**Hand-over note: forest patrol service**

The service watches for illegal clearing, far from any airstrip. It needs a fixed-wing surveillance drone of 4 m span with its own elastic launcher. We would build 20 sets a year.

What they need:

- **Payload:** up to 2.5 kg. Their day camera is 26 × 26 × 56 mm and the thermal one 22 × 26 × 36 mm. Both must look all round, and from the horizon to straight down. A heavier head will follow; it has four M3 screws on 28 × 88 mm and passes through a 110 mm circle.
- **Watch:** 8 hours at 80 km/h, on petrol.
- **Mass:** 25 kg at take-off, the limit of their permit class. Dry aircraft and launcher together: 60 kg.
- **Start and landing:** it starts over a river or road, in still air. It comes down in clearings 60 m across among 20 m trees, at 7 m/s or less even at full mass.
- **Transport:** a covered pickup, then on foot. No single load longer than 2.1 m.
- **Crew:** two people, with no outside power. Making the launcher ready may take 180 N of hand force at most. It must not fire until a visible block is removed.
- **Electrical supply:** 150 W at a nominal 22.2 V, and 30 minutes of it after an engine stop.
- **Strength:** turns and gusts of 4 g at full mass.
- **Surroundings:** rain, heat, mud and spilt petrol.

Price matters, because they expect to lose aircraft. Aim for €20,000 of parts and work per set, and €15,000 of tooling in all.

We are a mid-sized builder of special vehicles and aircraft. We have wood, machining, electronics, plastics, welding and sheet-metal shops. Regular suppliers do castings, fibre composites, extrusions, printing, textiles, springs, mouldings and surface treatment.

**Design reasoning**

**Off the ground and back without a strip**

1. **Launch speed.** The wing has 0.84 m². At 25 kg and a lift coefficient of 1.3 it stalls at 19 m/s, so the aircraft leaves the rail at 23 m/s. With a carriage of about 3.9 kg that takes ½ × 28.9 × 23² = 7.6 kJ. Slope and losses raise it to about 9.2 kJ. Over a 3.4 m run the mean pull is 2.7 kN. Rubber slackens as it shortens, so it starts at 4.4 kN. That is 4,400 / 28.9 = 152 m/s², and the aircraft's thrust pin takes 25 × 152 = 3.8 kN.

2. **A rail in three lengths.** Two lengths at the transport limit would give about 4.0 m of rail once a splice sticks out of one. That costs 0.3 m of run and makes two heavy lifts. Three lengths give 4.3 m. The middle one keeps both splices and is 1.85 m long.

3. **Parachute landing.** A belly landing is simpler, but at a glide ratio of 12 it needs 240 m behind 20 m trees. An 11 m² canopy with a drag coefficient of 0.9 lowers 25 kg at 6.4 m/s. An airbag under the centre of gravity takes the touchdown.

**Three things that want the middle**

4. **Propeller in front, wing on top.** A pusher would give the camera a clear nose, but its propeller would turn among the parachute lines. With the engine ahead, the camera hangs at x = 330 mm behind the hub and the airbag lies at 496 to 680. The parachute stands at 692 to 843, behind the main spar.

5. **Tank ahead of the balance point.** The parachute has the place behind, so the 7.9 litre tank lies at 410 to 679 mm. Fuel moves the centre of gravity forward by roughly 25 mm. The tank is rotationally moulded PA6, held in nitrile foam with 5 mm between it and the frame at each end.

6. **Getting the canopy out.** A spring piston throws the pack through a hinged hatch. The spring pushes with 103 N, of which about 59 N reaches the catch. At a friction of 0.3 and a 24 mm arm that needs 0.4 N m; the servo is rated at 0.9. A release unit with its own cell opens the catch if the supply fails. The canopy's opening, taken as 10 g, then puts about 980 N on each front wing foot. Held by the bolt's head alone, the foot would bend at about 180 MPa, close to the yield of 5052, and a torn foot could drop the aircraft. So each front wing bolt presses on a 4 mm steel clamp plate that reaches to the foot's bend. That leaves 3 mm of foot to flex instead of 7.75: 180 × 3 / 7.75 = 70 MPa. The plate itself bends at about 120 MPa; 304 yields at some 205.

**A wing that comes apart**

7. **Three panels.** Two halves would put the joint at the root, where bending is greatest. Joints at 750 mm see less than half of it.

8. **Spar.** At 4 g each side carries about 467 N outside the fuselage, centred 0.84 m out: 392 N m. A 25.4 mm square 7075 tube with 2.5 mm walls has 1,595 mm³, so 246 MPa. The tube ends at y = 950 mm, just before the thinning section would no longer hold it. Two 2 mm webs go on alone, at 100 N m / 474 mm³ = 211 MPa. A 20 mm joiner enters 180 mm on each side.

**What €15,000 of tooling allows**

9. **Formed skins.** Laid-up epoxy would be stiffer and lighter. But ten shells a set means 200 a year, each with hours of lay-up and cure. Thermoformed polycarbonate takes minutes on simple forms: 1.5 mm for the fuselage, 0.8 mm for the wing over poured foam. Laser-cut plywood frames and ribs hold the shape. The fuselage halves have 1.5° of draft from the seam.

10. **Petrol.** It crazes polycarbonate. The fuselage shells are sealed with epoxy inside and out, and a glass-epoxy liner under the tank leads drips to a spout. Paint alone may let spills through to the wing skins, so these are sealed too, outside and on their cut edges, under the paint. Over 1.3 m² a 0.1 mm coat weighs 0.15 kg.

11. **Sintered nylon for cowl, hatches and tail.** These are hollow or doubly curved and need no tool. Fin and tailplane have 8 mm aluminium tube spars. Flaps and ailerons are routed spruce on tape hinges.

**Holding and stopping 4.4 kN**

12. **Rail.** Two folded 5052 channels, 4 mm thick, are welded along the floor. The recoil bends the rear joint with an estimated 1.8 kN m. An 89 mm deep splice takes it at about 95 MPa, half the yield of 5052.

13. **Carriage and latch.** Sixteen 608 bearings trap the rail's flanges. A hardened hook holds a needle roller rated at 7 kN. Its face curves about a point 1.5 mm above the pivot, so the load keeps it shut. The lanyard needs 4,400 × (1.5 + 0.08 × 8) / 157 plus the spring, about 65 N. A pin on a red cord blocks it.

14. **Winch and buffer.** A bought 5:1 winch with a load brake ends at 139 N m on the drum. On a 200 mm crank at 90 % efficiency that is 155 N. A foam buffer stops the carriage's 1 kJ in 215 mm. The rubber still pulls with about 1 kN there, so the buffer's mean force is 4.8 + 1 = 5.8 kN.

**Moving and powering things**

15. **Control surfaces.** At 23 m/s the rudder needs most, at its full 25°: 324 Pa × 0.0022 m³ × a coefficient of 0.5 = 0.36 N m. One type of servo, rated at 0.9 N m, drives all of them through 24 mm arms at 1:1.

16. **Camera.** Two hollow-shaft motors of 0.1 N m turn the camera ball. Its plate hangs on four wire-rope isolators, and rubber bumpers catch it at launch.

17. **Supply.** A 30 cc, 2.7 kW engine carries a 150 W generator. A 22.2 V, 5 Ah battery holds 111 Wh. Each servo has its own fuse. Wing and tail leads part at keyed plugs.

**Making**

- Sawn from tube: front legs, wing and tail spars, joiners.
- Laser: rail, splices, rear leg, carriage plates, clamp plates, frames, ribs. Rail, rear leg and splices are then folded.
- Milling: bogies and trigger face. Turning: spools, tow bar, tilt axle.
- Thermoforming, then routing and sealing: fuselage shells and wing skins.
- Nylon powder: cowl, tail, hatches, brackets.
- Bought: engine, winch, servos, motors, bearings, parachute, airbag, electronics.

**Assembly and service**

1. Fit stop and winch in their rail lengths, join the lengths, add the front legs, run in the carriage, then close the rear with latch and leg.
2. Bond frames and decks round the padded tank, fit the parachute box, the electronics and the firewall with its engine, then close the shells.
3. Add camera head, radio cover, cowl, propeller, tail and centre wing, with a clamp plate under each front wing bolt.
4. Pack the parachute and shut the hatch.
5. In the field, slide on the outer panels, lock each with one screw and tape the joints. Then set the aircraft on the carriage and hold it there with two break ties.

The radio comes out with its flank cover. The camera head drops out after four screws.

**Check against the brief**

The model that follows still lacks the camera head's lift and the wider carriage called for below, which hold up its delivery.

- **Span 4 m:** met; the tip pods end 2.00 m from the centre on each side.
- **Payload 2.5 kg:** to be tested. The isolators sag 24.5 N / 10 N/mm = 2.5 mm; the launch load on the bumpers is unproven. With fuel up to 25 kg, such a head also brings the centre of gravity about 50 mm forward, which the elevator must trim; whether its 15° are enough is to be worked out.
- **Cameras:** missed near the horizon. Pan is endless and tilt runs from 10° above the horizon to 10° past vertical. But looking aft, the airbag's tray hides about 7° below the horizon from the day camera and 19° from the thermal one. Ahead, the front launch lug cuts into the view. Levelled, the thermal lens sits 47 mm above the underside of the tray's lid. With its 7 mm radius it must come 54 mm lower, but at launch the head clears the carriage by 11 mm at most. So a lift must lower the head in flight and draw it up for landing; the lift's room and weight are still to be checked.
- **Later head:** missed on the launcher. Its four threads are there, and the opening is 117 mm, but the carriage's cheeks stand 110 mm apart and leave a 110 mm head no play. The head leaves forward between them, past the slots of the front launch pins, so they must be set wider, and the launch lugs with them; the head's height is to be asked of the buyer.
- **8 hours at 80 km/h:** to be tested. About 0.9 kW at 0.55 kg/kWh burns 4 kg; the tank holds 5.9 kg.
- **25 kg:** open until the aircraft is weighed, which sets the limit on fuel. The 16 kg dry budget gives 24 kg with everything full. If the aircraft comes out at 18.0 kg, as a heavier estimate has it with 0.2 kg of wing seal and clamp plates, only 6.5 litres may go in.
- **60 kg dry:** budget 48 kg, heavier estimate 54 kg; to be weighed.
- **Still-air start:** to be tested.
- **60 m clearing, 7 m/s:** 6.4 m/s calculated; sink rate, drift and opening to be tested.
- **2.1 m loads:** met, 1.9 m at most for anything rigid; the 2.03 m rubber bundles fold. The centre wing normally stays on, so the fuselage travels as a cross 1.9 m each way; whether that fits their pickup is to be checked.
- **180 N:** to be tested. The sum is 155 N and about 11 N more for friction in the head pulleys; a winch of 80 % efficiency would take about 186 N and need a longer crank.
- **Block against firing:** met; the pin stands 0.3 mm above the hook's back, and the hook must rise about 6 mm to let go.
- **150 W, 22.2 V, 30 minutes:** met; 111 Wh / 150 W is 44 minutes.
- **4 g:** spar and webs hold by calculation, at 246 and 211 MPa where 7075-T6 yields at some 500; glue lines to be tested.
- **Rain, heat, mud:** to be tested. **Petrol:** fuselage and wing skins depend on an unbroken seal; spills on the wing are to be tested.
- **Price and tooling:** not costed yet, which must be done before release; formed skins, laser-cut frames and printed parts without moulds serve it.

Weak spot: the camera hangs at least 9 mm below the airbag's lid, so it lands first if the bag fails. The lift must draw it up above the lid.

design.py (build123d, millimetres) builds the pieces and their assembly, and ends with product, the parts list, where each made piece names the folder of its shop programs. Its other words: bodies: what moves as one, the first standing still; joins: how the copies of a body hold; joints: a tree, each at 0 in the pose drawn; stops: copies that meet at the end of a range; loops: pins that close a linkage; couples: gears, screws, belts and cables; springs: their two ends; cables: drawn only; order: each copy with the way it comes from, and how far; show: about six seconds of the product at work; bends: pressed aside as the other moves; yearly: how many are made in a year; spec: the ratings, loads, sizes and flows of such a product; drives: what moves each axis; tools: tool points with their payload; balances: it walks, flies, swims or balances; unit: two parts of one bought reducer or screw. Part 1 of 6:

FILE: design.py
"""Fixed-wing surveillance UAV of 4 m span on its elastic launcher.

Aircraft and launcher share one datum: the propeller hub, X aft along the thrust line, Y to the right wing, Z up from it.
"""

import math
from bisect import bisect
from functools import cache
from itertools import accumulate

from build123d import *


SLOPE = 12.5  # rail and thrust line above the horizon
HUB = (-770, 0, 915)  # ahead of the rear foot and above the ground
GROUND = Rot(0, 0, -90)
FLOOR = (Pos(HUB) * Rot(0, SLOPE, 0)).inverse()  # the ground, seen from the datum
DATUM = GROUND * FLOOR.inverse()
HANDS = (-1, 1)  # left, right
BOND = 0.1  # epoxy line between shells, frames and ribs
GLUE_PLAY, RUN_PLAY = 0.3, 0.4  # on the diameter of a printed seat
CLEAR = {2.5: 2.9, 2.9: 3.4, 3: 3.4, 4: 4.5, 5: 5.5, 6: 6.6, 8: 9, 10: 11}
PILOT = {2.9: 2.2}

# Rail: two lipped channels welded along the floor, in three lengths
RAIL_TOP, RAIL_W, RAIL_H, RAIL_T, RAIL_LIP, RAIL_SEAM = -298, 94, 120, 4, 20, 0.02
RAIL_ENDS = (655, -765, -2200, -3650)
RAIL_IN = RAIL_W / 2 - RAIL_T
EDGE_BREAK = 0.3  # on the cut edges of the launcher's long plates and channels, which hands meet as it is carried
WINDOW, WINDOW_PITCH, WINDOW_Z = (96, 40, 4), 135, -72
WINDOW_ROWS = ((305, 8), (-875, 10), (-2320, 6))  # the rearmost window of each length, and their count
RAIL_JOINTS = ((RAIL_ENDS[1], -1), (RAIL_ENDS[2], 1))  # x, and the way to the middle length, which keeps splices and clasps
SLIDE_IN = 2 * RAIL_IN - 0.6  # what goes into the painted channel
# A launch bends the rear joint with 1.8 kN m, top in tension. The splice carries it at 95 MPa, and hands it to the rail's walls through
# two M10 cross bolts in each length, with 7 kN at most to a wall. Its legs end under the carriage's rollers
SPLICE_H, SPLICE_T, SPLICE_R, SPLICE_END, SPLICE_FIT = 89, 5, 7, 20, 10.5
SPLICE_SPACERS, SPLICE_CROSS_BOLTS = (50, 178), (-54, -188)  # from the butt into the middle length, and into an end length; they stand between the windows
SPLICE_BOLTS, THUMB_BOLT, SPLICE_BOLT_Y = (40, 140), -40, 22
CLASP_BOLTS, CLASP_Z, CLASP_PIVOT, CLASP_HOOK, CLASP_SWING = (32, 7), -80, (20, 7), -20, 60
BOLT_Z = -94  # the spacers run under the carriage's path
RAIL_SPACERS = (446, 516, 635)
WINCH_BOLTS = [(x, hand * 24) for x in (547, 617) for hand in HANDS]
LEVEL, LEVEL_BOLT, RAIL_LEVEL = (70, 30, 10), 27, (392, -88)
# The two bundles, 2.03 m long, are stretched 4.45 m round the spools to 4.4 kN. Over the run they give 9.2 kJ, 7.8 kJ of it as speed:
# 23 m/s to the carriage and a 25 kg aircraft, 1.2 times its stalling speed. The buffer takes the carriage's 1 kJ
PULL, TRAVEL, STROKE = 4400, 3400, 215
STOP_T, STOP_BOLTS, BUFFER = 20, (-28, -60, -92), (76, 104, 435)
AXLE_X, AXLE_Z, AXLE_D, SPOOL_D, SPOOL_W, SPOOL_WAIST, SPOOL_HUB = -3161, -91, 20, 130, 78, 76, 11
SPOOL_END = RAIL_W / 2 + SPOOL_HUB + SPOOL_W + 1

# Legs
LEG_X, LEG_SPLAY, LEG_ROOT_Z, LEG_D, LEG_WALL = -3455, 19.5, -70, 35, 2
SOCKET_D, SOCKET_WALL, SOCKET_L, LEG_START, LEG_BOLT = 40, 2, 135, 60, 105
FOOT_T, STAKE_D, STAKE_R, STAKE_OUT = 4, 8, 16, 42
# The recoil lifts each front foot with 250 N. Its screw anchor, 400 long with a helix of 80, holds 680 N in soft clay; the foot's slot slides under the collar
ANCHOR_COLLAR = (24, 3)
GROUND_PINS, GROUND_PIN_D = [(-35, hand * 76) for hand in HANDS], 25  # driven 500 deep, they take the recoil
REAR_LEG_LEAN, REAR_LEG_H, REAR_LEG_T, REAR_LEG_DEEP = 7.5, 368, 4, (81, 110)
REAR_LEG_W = 2 * (RAIL_IN + REAR_LEG_T)
REAR_LEG = FLOOR * Pos(-12, 0, FOOT_T + 2 * REAR_LEG_T * math.sin(math.radians(REAR_LEG_LEAN))) * Rot(0, -REAR_LEG_LEAN, 0)
REAR_LEG_WINDOWS = ((-38, 42), (-42, 113), (-46, 184))
LEG_WINDOW, WEB_WINDOW = (40, 48, 4), (50, 48, 4)
REAR_LEG_BOLTS, SPRING_BOLT = ((-88, 348), (-28, 348), (-82, 252), (-28, 252)), (-61, 290)
LANYARD_Z, LEG_LEVEL_Z = 283, 353
HANDLE, HANDLE_AT = (16, 120), (1370, -56, -30)
# The winch is rated at 200 N m on its drum. Cocking ends when the bundles' eyes reach it, with 139 N m on the cords' third layer and 155 N at the grip
CRANK, DRUM, CRANK_ARM, WINCH_RATIO = (650, -483), (583, -512), 200, 5
DRUM_CORE, DRUM_W, DRUM_FLANGE, WINCH_GEAR = 24, 70, (55, 3), (60.5, 12, 9)  # radius, width; radius, thickness; radii of wheel and pinion, their width

# Latch and carriage
TAIL_PLATE_T, SPACER_D, LATCH_AXLE_D, TRIGGER_T, GUIDE_T = 5, 20, 16, 8, 3
TAIL_BLENDS = (35, 40)  # over and under the tail plate's neck, which the recoil bends
SPACER_L = SLIDE_IN - 2 * TAIL_PLATE_T
TRIGGER, BACK_STOP, SAFETY, TRIGGER_SWING = (782, -352), (770, -373), (738, -319), 25
HOOK_R, HOOK_RISE, HOOK_PLAY = 48, 1.5, 0.6  # the hook's face curves about a point above the pivot, so that the load holds it shut
LATCH_ROLLER, FORK_T, FORK_BOLTS = (8, 24, 10), 5, [(x, TRIGGER[1]) for x in (674, 695)]
LATCH_PIN = (TRIGGER[0] - HOOK_R + HOOK_PLAY + LATCH_ROLLER[1] / 2, TRIGGER[1])
CHEEK_Y, CHEEK_T, CHEEK_TOP, CHEEK_LOW = 55, 3, -172, -264
CHEEK_NECK, CHEEK_BLEND = (726, -212), 16  # under the rear slot, whose tab takes the launch's thrust
CHEEK_WINDOWS, CHEEK_WINDOW = [(315 + 103 * k, -214) for k in range(4)], (72, 36, 3)
BOGIES, BOGIE_T, BOGIE_W, BOGIE_SLOT, BOGIE_BAR, BOGIE_LOW = (236, 268, 588, 620), 20, 51, 23, (-254, -234), -326
BOGIE_BOLT_Z, POST_X, POST_T = sum(BOGIE_BAR) / 2, 223, LATCH_ROLLER[2]
STRIKER, STRIKER_Z, STRIKER_BOLTS = (68, 60, 8), -336, (-320, -352)
SLIDERS, SLIDER, SLIDER_TOP, SLIDER_PLAY, SLIDER_BOLTS = (256, 665), (66, 54), -266, 0.5, (20, -275)  # guide blocks on the rail's walls
ROLLER_Z = (RAIL_TOP + 11, RAIL_TOP - RAIL_T - 11.8)
STOP_X = POST_X - STRIKER[2] - TRAVEL - BUFFER[2] - STOP_T
TOW_BAR, TOW_D, TOW_END = (212, -268), 14, 92  # low, so that the taut cords pass well under the propeller
PIN_D, PIN_L, PIN_PLAY, FRONT_PIN, REAR_PIN = 8, 140, 0.4, (250.5, -188), (742, -168)
TIE_POST, TIE_W, TIE_T = (766, REAR_PIN[1]), 3.6, 1.2  # break ties hold the aircraft against its engine's thrust

# Fuselage: x, half width, keel, spine, height of the widest line, fullness above and below it
HULL = [
    (14, 50, -112, 31, -55, 1.9, 2.8), (24, 62, -124, 39, -55, 1.9, 2.8), (45, 72, -134, 44, -55, 1.9, 2.8),
    (130, 85, -151, 54, -52, 2.0, 2.8), (235, 95, -160, 70, -45, 2.1, 3.0), (410, 104, -160, 94, -35, 2.3, 3.2),
    (560, 108, -160, 105, -25, 2.6, 3.2), (700, 108, -160, 103, -20, 2.6, 3.2), (780, 107, -155, 97, -18, 2.6, 3.0),
    (875, 105, -140, 88, -16, 2.5, 2.7), (1000, 99, -125, 79, -15, 2.4, 2.4), (1180, 86, -108, 70, -15, 2.2, 2.2),
    (1330, 72, -93, 59, -15, 2.1, 2.1), (1500, 54, -77, 48, -12, 2.0, 2.0), (1650, 38, -71, 34, -9, 2.0, 1.8),
    (1790, 23, -69, 18, -8, 2.0, 1.6), (1870, 14, -65, 7, -8, 2.0, 1.6)]
HULL_STEP, HULL_DRAFT, SHELL_T, PRINT_T, SEAM = 30, 1.5, 1.5, 1.6, 0.08
NOSE_X, COWL_X, RING_X, CONE_X, CONE_END, TAIL_X = 14, 235, 1330, 1345, 1715, 1862
LINER, SPIGOT_PLAY, SKIN_HOLE = SHELL_T + BOND, 0.3, 3.8  # cowl and tail cone slide on their rings, and their screws find the pilots
SADDLE = [(543, 130), (543, 50.5), (580, 46), (680, 46), (790, 49.5), (877.5, 49.5), (877.5, 130)]
BELLY_BAY, BELLY_SCREWS = [(985, -150), (985, -70), (1290, -70), (1290, -150)], ((1009, 129), (1259, 143))
FLANK_SCREWS = ((734, 98), (781, 131))  # into cleats on the bay floor and the bay frame
SEAM_STRIP, KEEL_HOLES = (20, 0.8), {-1: (462, 20, 6), 1: (425, 20, 6.2)}  # the inflator's lead on the left, a drain on the right
# Petrol would craze shells and wing skins. The skins are sealed with epoxy under their paint, the shells all over, edges and holes too; a glass liner takes what drips in the tank's bay, and a spout leads it clear
BILGE_LINER, DRAIN = (0.5, -95), (6, 1, 14)  # thickness, upper edge; outside, wall, length
SEAMS = {"Nose spine strip": (244, 400, 1), "Front spine strip": (424, 542, 1), "Rear spine strip": (885, 1309, 1), "Front keel strip": (776, 877, -1),
         "Rear keel strip": (885, 984, -1)}  # from, to, up or down
ROUTER_R = 8
SERVICE_BAY, SERVICE_SCREWS = (249, 395, -66, 28), ((270, 51), (374, 57), (270, 100), (374, 102.5))  # in the right shell
# The radio hangs on a heat sink in the service cover. Its 15 W of heat raise the fins 8 K in the slipstream
SINK_AT, SINK_BASE, SINK_RECESS, SINK_FIN, SINK_FINS, RADIO = (322, 78), (112, 60, 3), 4, (1.2, 9), (2.8, 8.4, 14, 23.5, 29.4), (90, 50, 20)
RADIO_SCREWS, SINK_SCREWS = ([(way * x, hand * 18.75) for way in HANDS for hand in HANDS] for x in (38, 51))
COWL_WINDOW = [(92, -26), (140, -28), (166, -42), (166, -98), (96, -98)]
CARB_INLET, CARB_INLET_X = (52, 50, 8), 186  # in the cowl's top
COWL_SCREW_X, COWL_SCREWS, BRIDLE_SCREWS = 225, (15, 95, 140, 220, 265, 345), (58, 302)  # degrees from the spine
CONE_SCREW_X, CONE_SCREWS = 1356, (20, 135, 225, 340)
SWITCH_AT, SWITCH_D, MAIN_SWITCH_AT, MAIN_SWITCH_D = (1410, 90), 12, (505, 30), 19
CHARGE_AT, CHARGE_D, COUPLINGS, COUPLING_D = (470, 30), 8, ((162, 52), (190, 125)), 12  # charge socket; fill coupling and tank vent
MAST_X, MAST_H, MAST_CHORD, MAST_T = 411, 263, (34, 26), (8, 4)

# Frames, in plywood
FIREWALL, FRONT_FRAME, TANK_FRAME, BAY_FRAME, REAR_FRAME = (235, 8), (401, 4), (684, 6), (771, 4), (878, 6)  # front face, thickness
DECK, SHELF, BAY_FLOOR, REAR_FLOOR = (36, 8), (-83, 6), (-60, 4), (-69, 4)  # underside, thickness
TENON, TENON_Y, SIDE_TENON, SIDE_TENON_Y = 24, 40, 14, 86
LONGERON = ((500, 876), 80, 30, 3)  # from and to, inner edge, depth on the shell, thickness
WING_BOLTS = [(x, hand * 52) for x in (590, 860) for hand in HANDS]
# At launch the front pins hold the nose down with 1 kN, twice that as a step. They lie under their screws, whose seat is bolted to the firewall
FRONT_LUG_T, REAR_LUG, REAR_SEAT = 15, (684, 753), (sum(TANK_FRAME), BAY_FRAME[0])
FRONT_LUG_BOLTS, REAR_LUG_BOLTS = ([(x, hand * y) for hand in HANDS] for x, y in ((FRONT_PIN[0], 29), (703, 16)))
FRONT_SEAT, SEAT_BOLTS = (104, -130), [(hand * y, -138) for hand in HANDS for y in (15, 43)]  # width, top
LUG_W, LUG_SEAT, SEAT_TOP = 2 * CHEEK_Y - 1, -168, -147
LUG_LEAD, LUG_ARCH, STUB_L = 3, 76, 32  # the chamfers guide the lugs between the cheeks; the camera looks ahead through the front one
TRAY_X, TRAY_W, TRAY_LOW, TRAY_WALL, TRAY_SPLIT, LID_T = (440, 682), 104, -205, 2, 496, 6  # the cushion lies under the centre of gravity, x = 630 to 660
MAGNET, MAGNET_SEAT, LID_RIB = (6, 2), 12, (2, 3)  # four pairs hold the lid with 34 N; the inflator pushes with 75 N on the battery alone
COVER_MAGNETS = [(x, hand * (TRAY_W / 2 - TRAY_WALL - MAGNET_SEAT / 2)) for x in (TRAY_SPLIT + MAGNET_SEAT / 2, TRAY_X[1] - TRAY_WALL - MAGNET_SEAT / 2) for hand in HANDS]
# The tank holds 7.9 litres. It floats between foam pads, which take up its moulding tolerance and its swelling
TANK_PLAY, TANK_W, TANK_Z, TANK_WALL, TANK_BILGE, TANK_SHOULDER = 5, 194, (-151, 27), 3, 68, 30
TANK_X = (sum(FRONT_FRAME) + TANK_PLAY, TANK_FRAME[0] - TANK_PLAY)
END_PAD, END_PAD_Z, TOP_PAD, TOP_PAD_X, TANK_SADDLE = (100, 24, 7), (-12, -96), (60, 60, 12), (470, 605), (450, 640, 32, -100)  # saddle: from, to, inner and upper edge
FILLER, NECK_PLAY, CLUNK, CLUNK_X = (556, -49, 26), 4, (12, 15), 655  # the neck stands under the wing fairing; the filter lies at the back, where launch and climb put the fuel
BOX_X, BOX_W, BOX_R, BOX_LOW, BOX_PLAY = (692, 843), 124, 16, -127, 0.6  # the parachute's smooth-walled box takes a hand-packed 3.5 litres
BOX_FLANGE, BOX_SCREWS, BOX_RIM_GAP = (16, 64, 3), [(BOX_X[1] + 11, hand * 24) for hand in HANDS], 5
EJECTOR_SPRING, EJECTOR_L, EJECTOR_FREE, EJECTOR_STROKE = (47, 2.8, 11.5), 56, 219, 150  # outside, wire, coils: 103 N falling to 8 N throw the pack clear at 2.4 m/s
EJECTOR_T, EJECTOR_RIM, EJECTOR_PLAY, EJECTOR_TAB = 2.5, (30, 1.2), 0.5, (12, 3.5, 10)  # the tabs run in closed grooves, which keep ejector and spring in the box
THIMBLE, STROP = (26, 3), (20, 1.5)
BATTERY, BOARD, BOARD_AT, BOARD_HOLES, BOARD_POST = (140, 50, 46), (140, 110, 1.6), 322, (64, 49), 10
BATTERY_X, AUTOPILOT_X, RECEIVER_X = 480, 449, 1200
PLUGS = {"battery": (48, -46), "left aileron": (33, -47), "left flap": (20, -47), "left lamp": (8, -47), "inflator": (-3, -47), "autopilot": (-31, -47),
         "right aileron": (50, 47), "right flap": (37, 47), "right lamp": (25, 47), "elevator": (13, 47), "rudder": (0, 47), "catch": (-13, 47), "tail lamp": (-25, 47),
         "stop switch": (-36, 47), "generator": (-62, 27), "ignition": (-62, 11), "throttle": (-62, -3), "radio": (62, 25), "camera": (62, -10)}  # on the power board
HATCH_HINGE, HATCH_PAD, HATCH_SCREW, HATCH_SWING = (877, 92), 85, (857, 9), 178  # open, the hatch lies back on the spine
HATCH_LINER, HATCH_NOSE, HATCH_WEB = ((704, 87), (846, 77)), 690, (17, 20)  # a second skin and two webs make the hatch a closed box over the pack
HATCH_NOTCH = [(847, 50), (856, 68), (868, 50)]  # a finger lifts the hatch there
CATCH, CATCH_SWING = (678, -14, 68), 30
COVER_SKIRT = 790  # behind the wing's skin the hatch reaches down to the saddle
COVER_LAND = 1.2  # hatch and fairing end over the wing in an upright land, where their skin would run out to a feather
HATCH_X, FAIRING_SCREWS, BRIDLE_Y = 628, [(590, hand * 33) for hand in HANDS], 18  # the bridle's legs dive into the bay ahead of the hatch

# Wing: station y, leading edge x, chord
WING = [(68, 548, 294), (750, 585, 223), (1972, 615, 140)]
WING_Z, SKIN_T, SKIN_CORNER, HINGE_AT, PANEL_GAP = 59, 0.8, 2.4, 80, 0.5
FOIL_X = (0, 0.5, 1.25, 2.5, 5, 10, 20, 30, 40, 50, 60, 70, 80)  # per cent of the chord
FOIL = {1: (0, 1.5, 2.4, 3.5, 5.0, 7.0, 9.1, 9.8, 9.5, 8.6, 7.1, 5.3, 3.2), -1: (0, 1.3, 2.0, 2.7, 3.4, 3.95, 4.2, 4.2, 4.1, 3.9, 3.55, 3.1, 2.6)}
FOIL_TAIL = (-1.5, -2.1)  # top and bottom of the trailing edge
SPAR_X, SPAR_Z, SPAR, SPAR_WALL, JOINER, JOINER_WALL, JOINER_IN = 645, 64.2, 25.4, 2.5, 20, 3, 180
WEB_T, WEB_END, REAR_SPAR_AT, REAR_SPAR_T, RIB_T, JOINT_RIB_T = 2, 1958, 77, 3, 4, 6
INNER_RIBS, OUTER_RIBS, SOCKET_END = (68, 400), (960, 1300, 1640), 950
POUR_HOLES, POUR_HOLE, JOINER_NOSE = {"nose": (622, 62), "rear": (692, 62)}, 6, 10
NOSE_FILL, NOSE_VENT = (612, 63, 10), (624, 60.5, 4)  # the nose cell is poured through its first rib, and vents under the tip pod
LOCK_Y, LOCK_HOLE, DOWEL, LEAD_X, LEAD_Z, LEAD_HOLE = 772, 10, (722, 62), 672, 64, 12
PANEL_PLUG, TAIL_PLUG, PITOT, PITOT_HOLE = (11.8, 10), (1341, 26, -14), (LEAD_X, 560), 6
ROOT_T, ROOT_FOOT, ROOT_FOOT_W = 3, 25, 28
CLAMP_PLATE = (24, 20, 4)  # along, across, thickness; it reaches from the front wing bolt to the foot's bend
FLAP, AILERON, FLAP_SERVO, AILERON_SERVO = (101, 748), (753, 1970), 260, 850
BAND, TAPE_W, TAPE_T, HINGE_GAP = (715, 761), 9, 0.25, 1.4
FLAP_SET, AILERON_SET, FLAP_RANGE, AILERON_RANGE = 9, 21, 25, 25
POD_D, POD_X, POD_Z, LAMP_D = 26, (604, 716), 61, 14

# Tail
TAILPLANE, TAIL_Z, TAIL_THICK, TAIL_WALL = [(22, 1654, 1859), (465, 1706, 1814), (482, 1711, 1812), (492, 1730, 1808)], -8, 0.08, 1.0
ELEVATOR_X, ELEVATOR, ELEVATOR_RANGE, TAIL_SPAR, TORQUE_ROD, CROSS_PIN_Y = 1780, (27, 464), 15, (1738, 8, 600), (6, 170), 60
SLANT = Rot(45, 0, 0)  # the tail halves are drawn as they stand in the printer's chamber
TAIL_BEARING_Y, ELEVATOR_ROD = 17, 270
FIN = [(5, 1440, 1867), (319, 1639, 1821), (335, 1654, 1819), (346, 1683, 1815), (353, 1720, 1806), (356, 1750, 1792)]  # z, leading and trailing edge
RUDDER_FOOT, RUDDER_RAKE, RUDDER_H, RUDDER_RANGE, FIN_SPAR = (1737, 43), 7, 277, 25, (1610, 8, 228)
RUDDER_LINK, TAIL_LAMP_Z, FIN_LEAD_X, FIXED_WALL = 24, -38, 1636, 1.4
EYE_PLATE, EYE_PLATE_SCREWS = (26, 18, 1.5), [(0, hand * 9) for hand in HANDS]  # width, height, thickness
RUDDER = Pos(RUDDER_FOOT[0], 0, RUDDER_FOOT[1]) * Rot(0, RUDDER_RAKE, 0)

# Servo 40 x 20 with four holes on 48 x 10 and a 25-tooth spline; linkage 1:1
SERVO, SERVO_HOLES, SERVO_TAB, ARM, ROD, LINK_L, LINK_Z, LINK_BALL = (40, 20, 38), (-14, 34), (-10.5, -8), 24, 75, 18, 5, 5.6
SERVO_SCREWS, SERVO_LUG = [(x, hand * 5) for x in SERVO_HOLES for hand in HANDS], 8.5

# Engine, 30 cc, and camera head
PROP_D, PROP_PITCH, PROP_ROLL, PROP_HUB, PROP_BOLTS, PROP_WASHER = 483, 305, -3, (-9, 7), 14.5, (40, 4)
MOUNTS = [(y, z) for y in (-30, 30) for z in (-30, 30)]
ENGINE_LUG, RUBBER_MOUNT, CYLINDER_X, CARB_X, THROTTLE_Y, THROTTLE_SWING = (112, 119), (20, 15), 88, 139, 42, 75
CAMERA, BALL_R, BALL_W, BALL_WALL, CAMERA_HOLE = (330, -178), 50, 64, 2, 117
MOTOR_D, MOTOR_H, MOTOR_BOLTS, YOKE_TOP, YOKE_Y = 35, 15, 11, 60, (33, 39)
DAMPERS, DAMPER = [(BOARD_AT + way * BOARD_HOLES[0], hand * BOARD_HOLES[1]) for way in HANDS for hand in HANDS], (16, 15)  # the head swings at 22 Hz on them, under the engine's 75 to 117 Hz
HEAD_SCREWS, FLANGE_T, CAMERA_PLATE_T, BUMPER, BUMPER_GAP = [(way * 14, hand * 44) for way in HANDS for hand in HANDS], 2, 3, (10, 3), 1.5
HEAD_BUMPER, HEAD_BUMPER_Z = (10, 15), -149  # meets the yoke's skirt at launch, so that the head can't swing against the keel
LENSES = ((14, 26, 54, 22), (-13.5, 22, 34, 18))  # day and thermal camera: offset, side, length, window


# ---------------------------------------------------------------- construction helpers

def polar(r, degrees):
    return r * math.cos(math.radians(degrees)), r * math.sin(math.radians(degrees))


def facing(origin, z, x=None):
    return Plane(origin, x_dir=x, z_dir=z).location


def side(y):
    """A plate drawn in X and Z, from y towards the left."""
    return Pos(0, y, 0) * Plane.XZ.location


def cross(x):
    """A plate drawn in Y and Z, from x aft."""
    return Pos(x, 0, 0) * Plane.YZ.location


def point(place, x=0, y=0, z=0):
    return (place * Pos(x, y, z)).position


def rod(a, b, d):
    a, b = Vector(a), Vector(b)
    return Solid.make_cylinder(d / 2, (b - a).length, Plane(a, z_dir=b - a))


def peg(place, d, z0, z1):
    return rod(point(place, z=z0), point(place, z=z1), d)


def block(x0, x1, y0, y1, z0, z1):
    return Solid.make_box(abs(x1 - x0), abs(y1 - y0), abs(z1 - z0), Plane((min(x0, x1), min(y0, y1), min(z0, z1))))


def outline(points, radius=0):
    face = Face(Wire.make_polygon([(*p, 0) for p in points]))
    face = face if face.normal_at().Z > 0 else -face
    return face.fillet_2d(radius, face.vertices()) if radius else face


def blended(points, radius, blends):
    """An outline with rounded corners; those in blends have a radius of their own."""
    face = outline(points)
    for corner in points:
        face = face.fillet_2d(blends.get(corner, radius), [face.vertices().sort_by_distance((*corner, 0))[0]])
    return face


def prism(face, y0, y1):
    """A side view drawn through from y0 to y1."""
    return Solid.extrude(side(y0) * face, (0, y1 - y0, 0))


def turned(profile):
    """A round body about Z from (radius, z) points."""
    return Solid.revolve(Plane.XZ.location * outline(profile), 360, Axis.Z)


def cut(*tools):
    add(list(tools), mode=Mode.SUBTRACT)


def trim(tool):
    add(tool, mode=Mode.INTERSECT)


def holes(places, d):
    with Locations(*places):
        Circle(d / 2, mode=Mode.SUBTRACT)


def windows(places, size):
    with Locations(*places):
        RectangleRounded(*size, mode=Mode.SUBTRACT)


def tube(d, wall, length):
    with BuildPart() as part:
        with BuildSketch():
            Circle(d / 2)
            Circle(d / 2 - wall, mode=Mode.SUBTRACT)
        extrude(amount=length)
    return part.part


def channel(width, height, t, radius):
    """The section of a bent U: web on y = 0, legs upward."""
    with BuildSketch() as sketch:
        with Locations((0, height)):
            RectangleRounded(width, 2 * height, radius + t)
            RectangleRounded(width - 2 * t, 2 * height - 2 * t, radius, mode=Mode.SUBTRACT)
            Rectangle(2 * width, 2 * height, align=(Align.CENTER, Align.MIN), mode=Mode.SUBTRACT)
    return sketch.face()


# ---------------------------------------------------------------- standard parts

CAP_HEADS = {2.5: (4.5, 2.5, 2), 3: (5.5, 3, 2.5), 4: (7, 4, 3), 5: (8.5, 5, 4), 6: (10, 6, 5), 10: (16, 10, 8)}
BUTTON_HEADS = {3: (5.7, 1.65, 2), 4: (7.6, 2.2, 2.5), 5: (9.5, 2.75, 3), 6: (10.5, 3.3, 4), 8: (14, 4.4, 5), 10: (17.5, 5.5, 6)}
TAPPING_HEADS = {2.9: (5.5, 2.4)}
LOCK_NUTS = {5: (8, 4.7, 6.2, 7.5), 6: (10, 5.2, 7, 9)}


def screw(profile, key, top):
    with BuildPart() as part:
        add(turned(profile))
        with BuildSketch(Plane.XY.offset(top)):
            RegularPolygon(key / 2, 6, major_radius=False)
        extrude(amount=-top * 0.55, mode=Mode.SUBTRACT)
    return part.part


def make_cap_screw(d, length):
    head, high, key = CAP_HEADS[d]
    return screw([(0, -length), (d / 2, -length), (d / 2, 0), (head / 2, 0), (head / 2, high), (0, high)], key, high)


def make_button_screw(d, length):
    head, high, key = BUTTON_HEADS[d]
    return screw([(0, -length), (d / 2, -length), (d / 2, 0), (head / 2, 0), (head / 2, 0.3 * high), (0.38 * head, 0.7 * high), (0.24 * head, high), (0, high)], key, high)


def make_tapping_screw(d, length):
    head, high = TAPPING_HEADS[d]
    return turned([(0, -length), (0.1 * d, -length), (d / 2, 0.8 * d - length), (d / 2, 0), (head / 2, 0), (head / 2, 0.55 * high), (head / 3, high), (0, high)])


def make_lock_nut(d):
    flats, hexagon, high, collar = LOCK_NUTS[d]
    with BuildPart() as part:
        with BuildSketch():
            RegularPolygon(flats / 2, 6, major_radius=False)
        extrude(amount=hexagon)
        add(rod((0, 0, 0), (0, 0, high), collar))
        Hole(d / 2)
    return part.part


def make_wing_nut():
    # DIN 315 M10
    with BuildPart() as part:
        add(turned([(0, 0), (10, 0), (8, 13), (0, 13)]))
        add([prism(outline([(way * x, z) for x, z in ((7, 4.6), (9.3, 4.6), (19.5, 13), (25, 23), (17, 26), (7, 13))]), -2, 2) for way in HANDS])
        Hole(5)
    return part.part


def make_thumb_screw(d, length):
    # DIN 464; the knurl is left off
    return turned([(0, -length), (d / 2, -length), (d / 2, 0), (d, 0), (d, 1.7 * d), (2 * d, 1.7 * d), (2 * d, 2.5 * d), (0, 2.5 * d)])


def make_ring(bore, outside, width):
    return tube(outside, (outside - bore) / 2, width)


def make_race(size, outer):
    """One ring of a ball bearing; the shields lie 0.3 below its faces."""
    bore, outside, width = size
    inner, rim = (bore + 0.32 * (outside - bore)) / 2, (outside - 0.33 * (outside - bore)) / 2
    if not outer:
        return make_ring(bore, 2 * inner, width)
    return turned([(rim, 0), (outside / 2, 0), (outside / 2, width), (rim, width), (rim, width - 0.3), (inner + 0.05, width - 0.3), (inner + 0.05, 0.3), (rim, 0.3)])


def make_pin(d, length):
    return rod((0, 0, 0), (0, 0, length), d)


def make_stud(d, length):
    """A threaded rod or a set screw, from z = 0 downward."""
    return rod((0, 0, 0), (0, 0, -length), d)


def make_insert(d, length):
    return turned([(d / 2, 0), (d / 2 + 0.5, 0), (d / 2 + 0.5, -length), (d / 2, -length)])


def make_tee_nut(d, length):
    return turned([(d / 2, 1), (1.4 * d, 1), (1.4 * d, 0), (d / 2 + 0.8, 0), (d / 2 + 0.8, -length), (d / 2, -length)])


def make_rubber_mount(d, size, stud, deep):
    """A stud on top, a tapped hole below."""
    across, high = size
    return turned([(d / 2, 0), (across / 2, 0), (across / 2, high), (d / 2, high), (d / 2, high + stud), (0, high + stud), (0, deep), (d / 2, deep)])


# ---------------------------------------------------------------- launcher

def level_place():
    return Pos(RAIL_LEVEL[0], -RAIL_W / 2, RAIL_TOP + RAIL_LEVEL[1]) * Rot(0, -SLOPE, 0) * Plane.XZ.location


CLASP_HOLES = [(way * CLASP_BOLTS[0], hand * CLASP_BOLTS[1]) for way in HANDS for hand in HANDS]


def rail_features(k, hand):
    """Windows, wall holes (x, z, d), floor holes (x, y, d) and tapped holes of length k, with x from its rear end."""
    rear, front = RAIL_ENDS[k:k + 2]
    first, count = WINDOW_ROWS[k]
    wall = [(x, BOLT_Z, CLEAR[10]) for x in RAIL_SPACERS]
    wall += [(x + way * dx, BOLT_Z, SPLICE_FIT) for x, way in RAIL_JOINTS for dx in SPLICE_SPACERS + SPLICE_CROSS_BOLTS]
    wall += [(AXLE_X, AXLE_Z, AXLE_D + 0.3), *((STOP_X + STOP_T / 2, z, CLEAR[8]) for z in STOP_BOLTS)]
    floor = [(x + way * dx, SPLICE_BOLT_Y, CLEAR[6]) for x, way in RAIL_JOINTS for dx in (THUMB_BOLT, *SPLICE_BOLTS)]
    floor += [(x, y, CLEAR[8]) for x, y in WINCH_BOLTS if y > 0]
    tapped = [(x + dx, CLASP_Z + dz, 4) for x, _ in RAIL_JOINTS for dx, dz in CLASP_HOLES]
    tapped += [((p := point(level_place(), way * LEVEL_BOLT)).X, p.Z - RAIL_TOP, 4) for way in HANDS if hand < 0]
    own = lambda rows: [(x - rear, *rest) for x, *rest in rows if front < x < rear]
    return [(first - rear - n * WINDOW_PITCH, WINDOW_Z) for n in range(count)], own(wall), own(floor), own(tapped)


def make_rail_side(k, hand):
    panes, wall, floor, tapped = rail_features(k, hand)
    with BuildPart() as part:
        with BuildSketch(Plane.YZ):
            with Locations((0, -RAIL_H / 2)):
                RectangleRounded(RAIL_W, RAIL_H, 2 * RAIL_T)
                RectangleRounded(2 * RAIL_IN, RAIL_H - 2 * RAIL_T, RAIL_T, mode=Mode.SUBTRACT)
            Rectangle(RAIL_W - 2 * RAIL_LIP, 4 * RAIL_T, mode=Mode.SUBTRACT)
            with Locations((hand * (RAIL_SEAM - RAIL_W / 2), 0)):
                Rectangle(RAIL_W, 3 * RAIL_H, mode=Mode.SUBTRACT)
        extrude(amount=RAIL_ENDS[k + 1] - RAIL_ENDS[k])
        with BuildSketch(Plane.XZ):
            with Locations(*panes):
                RectangleRounded(*WINDOW)
            for x, z, d in wall + tapped:
                with Locations((x, z)):
                    Circle(d / 2)
        extrude(amount=RAIL_W, both=True, mode=Mode.SUBTRACT)
        cut(*(rod((x, hand * y, -RAIL_H), (x, hand * y, RAIL_T - RAIL_H), d) for x, y, d in floor))
    return part.part


SPLICE_HOLES = [(x, hand * SPLICE_BOLT_Y) for x in (THUMB_BOLT, *SPLICE_BOLTS) for hand in HANDS]
SPLICE_BOLT_Z = RAIL_H - RAIL_T + BOLT_Z
SPLICE_ENDS = SPLICE_CROSS_BOLTS[1] - SPLICE_END, SPLICE_SPACERS[1] + SPLICE_END


def make_splice():
    """Screwed fast in the middle length. An end length slides over it and is drawn up by the clasps; two thumb screws line up the lips, two cross bolts take the load."""
    x0, x1 = SPLICE_ENDS
    with BuildPart() as part:
        extrude(cross(x0) * channel(SLIDE_IN, SPLICE_H, SPLICE_T, SPLICE_R), x1 - x0, dir=(1, 0, 0))
        cut(*(rod((x, y, 0), (x, y, SPLICE_T), 6) for x, y in SPLICE_HOLES))
        cut(*(rod((x, -RAIL_W, SPLICE_BOLT_Z), (x, RAIL_W, SPLICE_BOLT_Z), SPLICE_FIT) for x in SPLICE_SPACERS + SPLICE_CROSS_BOLTS))
    return part.part


def clasp_plate(x0, x1):
    with BuildSketch() as sketch:
        add(outline([(x0, -14), (x1, -14), (x1, 14), (x0, 14)], 5))
        holes(CLASP_HOLES, CLEAR[4])
    return sketch.face()


def make_clasp_base():
    x, z = CLASP_PIVOT
    with BuildPart() as part:
        extrude(clasp_plate(3, CLASP_BOLTS[0] + 7), 2, dir=(0, 0, 1))
        add([rod((x, -9, z), (x, 9, z), 3), *(block(x - 4, x + 4, hand * 7.1, hand * 9, 1, z + 3) for hand in HANDS)])
    return part.part


def make_clasp_lever():
    # Lever and loop are drawn as one, without their toggle link
    (x, z), bar = CLASP_PIVOT, CLASP_HOOK - 1.6
    with BuildPart() as part:
        add([prism(outline([(-10, 3), (x, 3), (x, z + 4), (-2, 14), (-10, 12)]), -7, 7), rod((x, -7, z), (x, 7, z), 8)])
        add([rod((4, -13, z), (4, 13, z), 6), rod((bar, -13, z), (bar, 13, z), 3), *(rod((4, y, z), (bar, y, z), 2.6) for y in (-11, 11))])
        cut(rod((x, -8, z), (x, 8, z), 3.1))
    return part.part


def make_clasp_keeper():
    with BuildPart() as part:
        extrude(clasp_plate(-CLASP_BOLTS[0] - 7, CLASP_HOOK + 8), 2, dir=(0, 0, 1))
        add(block(CLASP_HOOK, CLASP_HOOK + 5, -7, 7, 1, CLASP_PIVOT[1] + 2))
    return part.part


def make_level():
    with BuildPart() as part:
        with BuildSketch():
            RectangleRounded(*LEVEL[:2], 9)
            holes([(way * LEVEL_BOLT, 0) for way in HANDS], CLEAR[4])
        extrude(amount=LEVEL[2])
        cut(block(-16, 16, -5, 5, 4, LEVEL[2]))
    return part.part


def make_vial():
    return rod((-16, 0, 8), (16, 0, 8), 8)


STOP_TAP = 22


def make_stop_plate():
    with BuildPart() as part:
        with BuildSketch():
            with Locations((0, -RAIL_H / 2)):
                RectangleRounded(SLIDE_IN, RAIL_H - 2 * RAIL_T - 2, RAIL_T + 1)
        extrude(amount=STOP_T)
        cut(*(rod((hand * SLIDE_IN / 2, z, STOP_T / 2), (hand * (SLIDE_IN / 2 - STOP_TAP), z, STOP_T / 2), 8) for hand in HANDS for z in STOP_BOLTS))
    return part.part


COLLAR = (AXLE_D, 40, 15)


def make_clamp_collar():
    # Its pinch screw is drawn as a plain bar across the slit
    bore, outside, width = COLLAR
    with BuildPart() as part:
        add(make_ring(*COLLAR))
        cut(block(0, outside, -0.6, 0.6, 0, width))
        add(rod((bore / 2 + 4, -6, width / 2), (bore / 2 + 4, 6, width / 2), 5))
    return part.part


def tapped_bar(d, length, thread, deep):
    """A round bar with a tapped hole and a chamfer at each end."""
    with BuildPart() as part:
        Cylinder(d / 2, length, align=(Align.CENTER, Align.CENTER, Align.MIN))
        chamfer(part.edges().filter_by(GeomType.CIRCLE), 0.5)
        cut(rod((0, 0, 0), (0, 0, deep), thread), rod((0, 0, length - deep), (0, 0, length), thread))
    return part.part


AXLE_BAR, SPACER_BAR, LATCH_BAR = (AXLE_D, 2 * SPOOL_END, 8, 19), (SPACER_D, SPACER_L, 10, 24), (LATCH_AXLE_D, SPACER_L, 8, 20)


def make_spool_axle():
    return tapped_bar(*AXLE_BAR)


SPOOL_BORE, SPOOL_FILLET = AXLE_D + 0.3, 3
SPOOL_PROFILE = [(SPOOL_BORE / 2, 0), (16, 0), (16, SPOOL_HUB), (SPOOL_D / 2, SPOOL_HUB), (SPOOL_D / 2, SPOOL_HUB + 6),
                 (SPOOL_WAIST / 2, SPOOL_HUB + 33), (SPOOL_WAIST / 2, SPOOL_HUB + SPOOL_W - 33), (SPOOL_D / 2, SPOOL_HUB + SPOOL_W - 6),
                 (SPOOL_D / 2, SPOOL_HUB + SPOOL_W), (SPOOL_BORE / 2, SPOOL_HUB + SPOOL_W)]


def make_spool():
    with BuildPart() as part:
        with BuildSketch(Plane.XZ) as profile:
            add(outline(SPOOL_PROFILE))
            fillet([v for v in profile.vertices() if abs(v.X - SPOOL_WAIST / 2) < 0.1], SPOOL_FILLET)
        revolve(axis=Axis.Z)
    return part.part


def leg_place(hand):
    """Z runs down the front leg from where its axis meets the rail's wall; X lies along the rail, Y points inboard."""
    down = (0, hand * math.sin(math.radians(LEG_SPLAY)), -math.cos(math.radians(LEG_SPLAY)))
    return facing((LEG_X, hand * RAIL_W / 2, RAIL_TOP + LEG_ROOT_Z), down, (hand, 0, 0))


def leg_foot(hand):
    """The length of a front leg down to its foot plate, and the way up as the leg sees it."""
    place = FLOOR.inverse() * leg_place(hand)
    up = point(place.inverse(), z=1) - point(place.inverse())
    return (FOOT_T - point(place).Z) / up.Z, up


SOCKET_TIP = SOCKET_D / 2 / math.tan(math.radians(LEG_SPLAY)) - 4


def make_leg_socket():
    with BuildPart() as part:
        add(Pos(0, 0, -SOCKET_TIP) * tube(SOCKET_D, SOCKET_WALL, SOCKET_TIP + SOCKET_L))
        split(bisect_by=Plane((0, 0, 0), z_dir=(0, *polar(1, 180 - LEG_SPLAY))))
        cut(rod((-SOCKET_D, 0, LEG_BOLT), (SOCKET_D, 0, LEG_BOLT), CLEAR[6]))
    return part.part


def make_front_leg(hand):
    length, up = leg_foot(hand)
    with BuildPart() as part:
        add(Pos(0, 0, LEG_START) * tube(LEG_D, LEG_WALL, length))
        split(bisect_by=Plane((0, 0, length), z_dir=up))
        cut(rod((-LEG_D, 0, LEG_BOLT), (LEG_D, 0, LEG_BOLT), CLEAR[6]))
    return part.part


def foot_place(hand):
    at = point(FLOOR.inverse() * leg_place(hand), z=leg_foot(hand)[0])
    return FLOOR * Pos(at.X, at.Y, 0) * Rot(0, 0, 90 * hand)


def make_front_foot():
    with BuildPart() as part:
        with BuildSketch():
            with Locations((15, 0)):
                SlotOverall(84, 54)
            with Locations((STAKE_OUT, 20)):
                SlotCenterToCenter(40, STAKE_D + 0.5, rotation=90, mode=Mode.SUBTRACT)  # open aft, so that the recoil seats it
            holes([(0, 0)], 6)  # vents and drains the tube
        extrude(amount=FOOT_T)
    return part.part


REAR_STAKE = (16, 28)


def make_rear_foot():
    wing = GROUND_PINS[1][1] + GROUND_PIN_D
    with BuildPart() as part:
        with BuildSketch():
            add(outline([(-100, -54), (-60, -wing), (-10, -wing), (30, -54), (30, 54), (-10, wing), (-60, wing), (-100, 54)], 8))
            holes([REAR_STAKE], STAKE_D + 0.5)
            holes(GROUND_PINS, GROUND_PIN_D + 0.5)
            windows([(-55, 0)], (50, 56, 6))
        extrude(amount=FOOT_T)
    return part.part


def make_ground_pin():
    # Drawn down to the ground; its shank in the soil is left out
    r = GROUND_PIN_D / 2
    return turned([(0, -FOOT_T), (r, -FOOT_T), (r, 0), (r + 6, 0), (r + 6, 8), (r + 2, 12), (0, 12)])


def make_stake(collar=False):
    # Drawn down to the ground; its shank in the soil, and an anchor's helix, are left out
    with BuildPart() as part:
        with BuildLine(Plane.XZ) as path:
            Line((0, -FOOT_T), (0, STAKE_D))
            CenterArc((STAKE_R, STAKE_D), STAKE_R, 180, -180)
            Line((2 * STAKE_R, STAKE_D), (2 * STAKE_R, ANCHOR_COLLAR[1] if collar else 0))
        with BuildSketch(Plane.XY.offset(-FOOT_T)):
            Circle(STAKE_D / 2)
        sweep(path=path.line)
        if collar:
            add(make_pin(*ANCHOR_COLLAR))
    return part.part


REAR_LEG_SIDE = [(0, 0), (-2 * REAR_LEG_T, 0), (-REAR_LEG_DEEP[0], (REAR_LEG_DEEP[0] - 2 * REAR_LEG_T) * math.tan(math.radians(REAR_LEG_LEAN))),
                 (-REAR_LEG_DEEP[1], REAR_LEG_H), (0, REAR_LEG_H)]


def make_rear_leg(hand):
    """One of two angles that are welded along the web."""
    with BuildPart() as part:
        extrude(Rot(0, 0, 90) * channel(REAR_LEG_W, REAR_LEG_DEEP[1], REAR_LEG_T, REAR_LEG_T), REAR_LEG_H, dir=(0, 0, 1))
        with BuildSketch(Plane.XZ):
            add(outline(REAR_LEG_SIDE))
            windows(REAR_LEG_WINDOWS, LEG_WINDOW)
            holes(REAR_LEG_BOLTS, CLEAR[10])
            holes([SPRING_BOLT], CLEAR[5])
        extrude(amount=REAR_LEG_W, both=True, mode=Mode.INTERSECT)
        with BuildSketch(Plane.YZ):
            with Locations(*((0, z) for _, z in REAR_LEG_WINDOWS)):
                RectangleRounded(*WEB_WINDOW)
            with Locations((0, LANYARD_Z)):
                Circle(4)
            with Locations(*((way * LEVEL_BOLT, LEG_LEVEL_Z) for way in HANDS)):
                Circle(2)
        extrude(amount=-REAR_LEG_T, mode=Mode.SUBTRACT)
        split(bisect_by=Plane((0, hand * RAIL_SEAM, 0), z_dir=(0, hand, 0)))
    return part.part


def on_leg(x, z):
    at = point(REAR_LEG, x, 0, z)
    return at.X, at.Z


RAIL_SPACER_AT = [(x, RAIL_TOP + BOLT_Z) for x in RAIL_SPACERS]
LEG_SPACER_AT = [on_leg(*p) for p in REAR_LEG_BOLTS]
SPLICE_SPACER_AT, CROSS_BOLT_AT = ([(x + way * dx, RAIL_TOP + BOLT_Z) for x, way in RAIL_JOINTS for dx in row] for row in (SPLICE_SPACERS, SPLICE_CROSS_BOLTS))
SPACER_AT, LATCH_AXLES, SPRING_ANCHOR = [*RAIL_SPACER_AT, *LEG_SPACER_AT], (TRIGGER, BACK_STOP), on_leg(*SPRING_BOLT)


def make_tail_plate():
    low, nose, under_rollers = RAIL_TOP - RAIL_H + 2 * RAIL_T + 1, RAIL_SPACERS[0] - 18, -322
    step, knee = (652, under_rollers), (690, low)
    with BuildPart() as part:
        with BuildSketch():
            add(blended([(nose, low), (nose, -376), (540, under_rollers), step, (672, -305), (782, -305), on_leg(-8, REAR_LEG_H + 8), on_leg(-8, 234),
                         on_leg(-98, 234), knee], 5, dict(zip((step, knee), TAIL_BLENDS))))
            holes(SPACER_AT, CLEAR[10])
            holes(LATCH_AXLES, CLEAR[8])
            holes([SPRING_ANCHOR], CLEAR[5])
            holes([SAFETY], 6.3)
        extrude(amount=TAIL_PLATE_T)
    return part.part


def make_spacer():
    return tapped_bar(*SPACER_BAR)


def make_latch_axle():
    return tapped_bar(*LATCH_BAR)


def make_latch_guide():
    with BuildPart() as part:
        with BuildSketch():
            add(outline([(726, -387), (799, -387), (799, -350), (782, -307), (726, -307)], 4))
            holes(LATCH_AXLES, LATCH_AXLE_D + 0.2)
            holes([SAFETY], 6.5)
        extrude(amount=GUIDE_T)
    return part.part


GUIDE_Y = POST_T / 2 + FORK_T + 0.5
SLEEVE, TRIGGER_RING = (24, 3.9, SPACER_L / 2 - GUIDE_Y - GUIDE_T), (24, 3.9, GUIDE_Y - TRIGGER_T / 2 - 0.2)


def make_latch_sleeve():
    return tube(*SLEEVE)


def make_trigger_ring():
    return tube(*TRIGGER_RING)


# The lanyard fires it with about 70 N: 4.4 kN x (1.5 rise + 0.08 x 8 in the bush) and 0.6 N m of spring, on 157 mm
TRIGGER_EYE, TRIGGER_BUSH, TRIGGER_HUB, SPRING_EYE = (0, 157), (LATCH_AXLE_D + 0.05, 18, TRIGGER_T), 15, polar(42, 232)
HOOK_TIP, HOOK_ROOF, HOOK_RAMP, HOOK_FILLET, BUSH_GRIP = -6, 14, 17, 4, 0.02


def make_trigger():
    """The hook's back masks the safety pin's hole unless it is shut; a lobe and a heel meet the back stop; the tail takes the spring."""
    stop = Vector(BACK_STOP) - Vector(TRIGGER)
    toward_stop, half = math.degrees(math.atan2(stop.Y, stop.X)), math.degrees(math.asin(LATCH_AXLE_D / 2 / stop.length))
    lobe, heel, back = toward_stop - half, toward_stop + half + TRIGGER_SWING, SAFETY[1] - TRIGGER[1] - 3.3
    toe = -HOOK_R - 3
    with BuildPart() as part:
        with BuildSketch() as sketch:
            add(outline([(toe, HOOK_TIP), (-12, HOOK_TIP), (-12, back), (toe - 5, back), (toe - HOOK_RAMP, HOOK_RAMP), (toe - HOOK_RAMP, HOOK_TIP + HOOK_RAMP)]))
            with BuildSketch(mode=Mode.SUBTRACT):
                with Locations((0, HOOK_RISE)):
                    Circle(HOOK_R)
                with Locations((0, HOOK_ROOF)):
                    Rectangle(3 * HOOK_R, HOOK_R, align=(Align.CENTER, Align.MIN), mode=Mode.SUBTRACT)
            fillet([v for v in sketch.vertices() if abs(v.Y - HOOK_ROOF) < 0.01 and v.X < -HOOK_R / 2], HOOK_FILLET)
            add(outline([(0, 0), polar(40, heel), polar(40, heel + 16), (15, -10), (14, 0), (8, 40), (5, TRIGGER_EYE[1]), (-5, TRIGGER_EYE[1]), (-8, back + 5), (-13, back),
                         (-20, HOOK_ROOF), (-TRIGGER_HUB, 6), (-TRIGGER_HUB, -2), polar(24, lobe - 5), polar(24, lobe)]))
            Circle(TRIGGER_HUB)
            with BuildSketch():
                Circle(42)
                Circle(34, mode=Mode.SUBTRACT)
                add(outline([(0, 0), polar(70, 232), polar(70, heel + 16)]), mode=Mode.INTERSECT)
            with Locations(SPRING_EYE):
                Circle(6)
            with Locations(TRIGGER_EYE):
                Circle(8)
            holes([(0, 0)], TRIGGER_BUSH[1] - BUSH_GRIP)
            holes([TRIGGER_EYE], 5)
            holes([SPRING_EYE], 4)
        extrude(amount=TRIGGER_T)
    return part.part


TRIGGER_SPRING = (12, 1.4, 34)  # outside, wire, coils; it pulls with 18 N when the hook is shut
SPRING_RUN = Vector(SPRING_ANCHOR) - Vector(TRIGGER) - Vector(SPRING_EYE)
SPRING_L = round(SPRING_RUN.length - 9.4, 1)
SPRING_FREE = SPRING_L - 18


def make_trigger_spring():
    return tube(*TRIGGER_SPRING[:2], SPRING_L)

def make_handle():
    d, length = HANDLE
    with BuildPart() as part:
        Cylinder(d / 2, length, rotation=(0, 90, 0))
        fillet(part.edges().filter_by(GeomType.CIRCLE), 3)
        cut(rod((0, -d, 0), (0, d, 0), 3))
    return part.part


def make_safety_pin():
    # The detent ball near its tip is left out
    with BuildPart() as part:
        add(turned([(0, -2 * RAIL_IN - 8), (2, -2 * RAIL_IN - 8), (3, -2 * RAIL_IN - 5), (3, 0), (6, 0), (6, 12), (0, 12)]))
        add(Solid.make_torus(15, 1.5, Plane((-14, 0, 9), z_dir=(0, 0.3, 1))))
    return part.part


DRUM_HALF = (DRUM_W + WINCH_GEAR[2]) / 2 + DRUM_FLANGE[1]
WINCH_PLATE, WINCH_TOP, WINCH_BASE = (DRUM_HALF + 0.5, DRUM_HALF + 4.5), RAIL_TOP - RAIL_H, 8


def make_winch_frame():
    with BuildPart() as part:
        add(block(535, 655, -WINCH_PLATE[1], WINCH_PLATE[1], WINCH_TOP - WINCH_BASE, WINCH_TOP))
        cheek = outline([(535, WINCH_TOP - 1), (655, WINCH_TOP - 1), (672, -470), (668, -500), (590, -534), (562, -528)])
        add([prism(cheek, hand * WINCH_PLATE[0], hand * WINCH_PLATE[1]) for hand in HANDS])
        add(rod((DRUM[0], -WINCH_PLATE[1] - 5, DRUM[1]), (DRUM[0], WINCH_PLATE[1] + 5, DRUM[1]), 12))
        add(rod((CRANK[0], -72, CRANK[1]), (CRANK[0], -WINCH_PLATE[1], CRANK[1]), 50))  # load brake
        cut(rod((CRANK[0], -80, CRANK[1]), (CRANK[0], 80, CRANK[1]), 14.1))
        cut(*(rod((x, y, WINCH_TOP), (x, y, WINCH_TOP - WINCH_BASE), 8) for x, y in WINCH_BOLTS))
    return part.part


def make_winch_drum():
    (flange, t), (wheel, _, width) = DRUM_FLANGE, WINCH_GEAR
    start, gear = t - DRUM_HALF, DRUM_HALF - width
    return turned([(6.05, -DRUM_HALF), (flange, -DRUM_HALF), (flange, start), (DRUM_CORE, start), (DRUM_CORE, start + DRUM_W), (flange, start + DRUM_W), (flange, gear),
                   (wheel, gear), (wheel, DRUM_HALF), (6.05, DRUM_HALF)])


def make_winch_crank():
    (_, pinion, width), collar = WINCH_GEAR, -WINCH_PLATE[1] - 0.5
    with BuildPart() as part:
        add(turned([(0, collar - 4.5), (11, collar - 4.5), (11, collar), (7, collar), (7, DRUM_HALF - width), (pinion, DRUM_HALF - width), (pinion, DRUM_HALF), (7, DRUM_HALF),
                    (7, 73), (14, 73), (14, 100), (0, 100)]))
        with BuildLine(Plane.YZ) as path:
            FilletPolyline((0, 98), (0, 125), (-CRANK_ARM, 125), (-CRANK_ARM, 200), radius=16)
        with BuildSketch(Plane.XY.offset(98)):
            Circle(6)
        sweep(path=path.line)
    return part.part


def make_winch_grip():
    return turned([(6, 146), (11, 146), (13, 152), (13.5, 230), (11, 242), (6, 246), (0, 246), (0, 200), (6, 200)])


SLIDER_HOLES, SLIDER_T = [(x + way * SLIDER_BOLTS[0], SLIDER_BOLTS[1]) for x in SLIDERS for way in HANDS], CHEEK_Y - RAIL_W / 2 - SLIDER_PLAY


def make_cheek():
    (fx, fz), (rx, rz) = FRONT_PIN, REAR_PIN
    tab, (front, rear), half = SLIDER_BOLTS[1] - 9, SLIDERS, SLIDER[0] / 2
    with BuildPart() as part:
        with BuildSketch():
            add(blended([(196, CHEEK_TOP), (724, CHEEK_TOP), (724, -157), (778, -157), (778, -196), CHEEK_NECK, (720, -238), (rear + half - 3, tab), (rear - half + 3, tab),
                         (rear - half - 5, CHEEK_LOW), (front + half + 5, CHEEK_LOW), (front + half - 3, tab), (196, tab)], 3, {CHEEK_NECK: CHEEK_BLEND}))
            for x, z, reach in ((fx + 1, fz, 68), (rx, rz, 28)):  # the launch pins leave these slots forward; the rear one takes the thrust
                with Locations((x - reach / 2, z + PIN_PLAY / 2)):
                    SlotCenterToCenter(reach, PIN_D + PIN_PLAY, mode=Mode.SUBTRACT)
            windows(CHEEK_WINDOWS, CHEEK_WINDOW)
            holes([(x + BOGIE_T / 2, BOGIE_BOLT_Z) for x in BOGIES], CLEAR[6])
            holes(SLIDER_HOLES, CLEAR[5])
            holes([TOW_BAR], TOW_D + 0.3)
            holes([TIE_POST], CLEAR[5])
        extrude(amount=CHEEK_T)
    return part.part


def make_slider():
    """Z points outboard from its running face; both ends lead in over the rail's joints."""
    half, lead = SLIDER[0] / 2, (8, 2.5)
    with BuildPart() as part:
        add(prism(outline([(lead[0] - half, 0), (half - lead[0], 0), (half, lead[1]), (half, SLIDER_T), (-half, SLIDER_T), (-half, lead[1])]), -SLIDER[1], 0))
        cut(*(peg(Pos(way * SLIDER_BOLTS[0], SLIDER_BOLTS[1] - SLIDER_TOP), CLEAR[5], 0, SLIDER_T) for way in HANDS))
    return part.part


def make_break_tie():
    """Round the rear launch pin's end and the nut behind it."""
    r, front = LOCK_NUTS[5][0] / math.sqrt(3), REAR_PIN[0] - PIN_D / 2
    length = TIE_POST[0] + r - front
    with BuildPart() as part:
        with BuildSketch():
            with Locations((front + length / 2, TIE_POST[1])):
                SlotOverall(length + 2 * TIE_T, 2 * (r + TIE_T))
                with Locations((0, -r - 2.5)):
                    Rectangle(5, 4)
                SlotOverall(length, 2 * r, mode=Mode.SUBTRACT)
        extrude(amount=TIE_W)
    return part.part
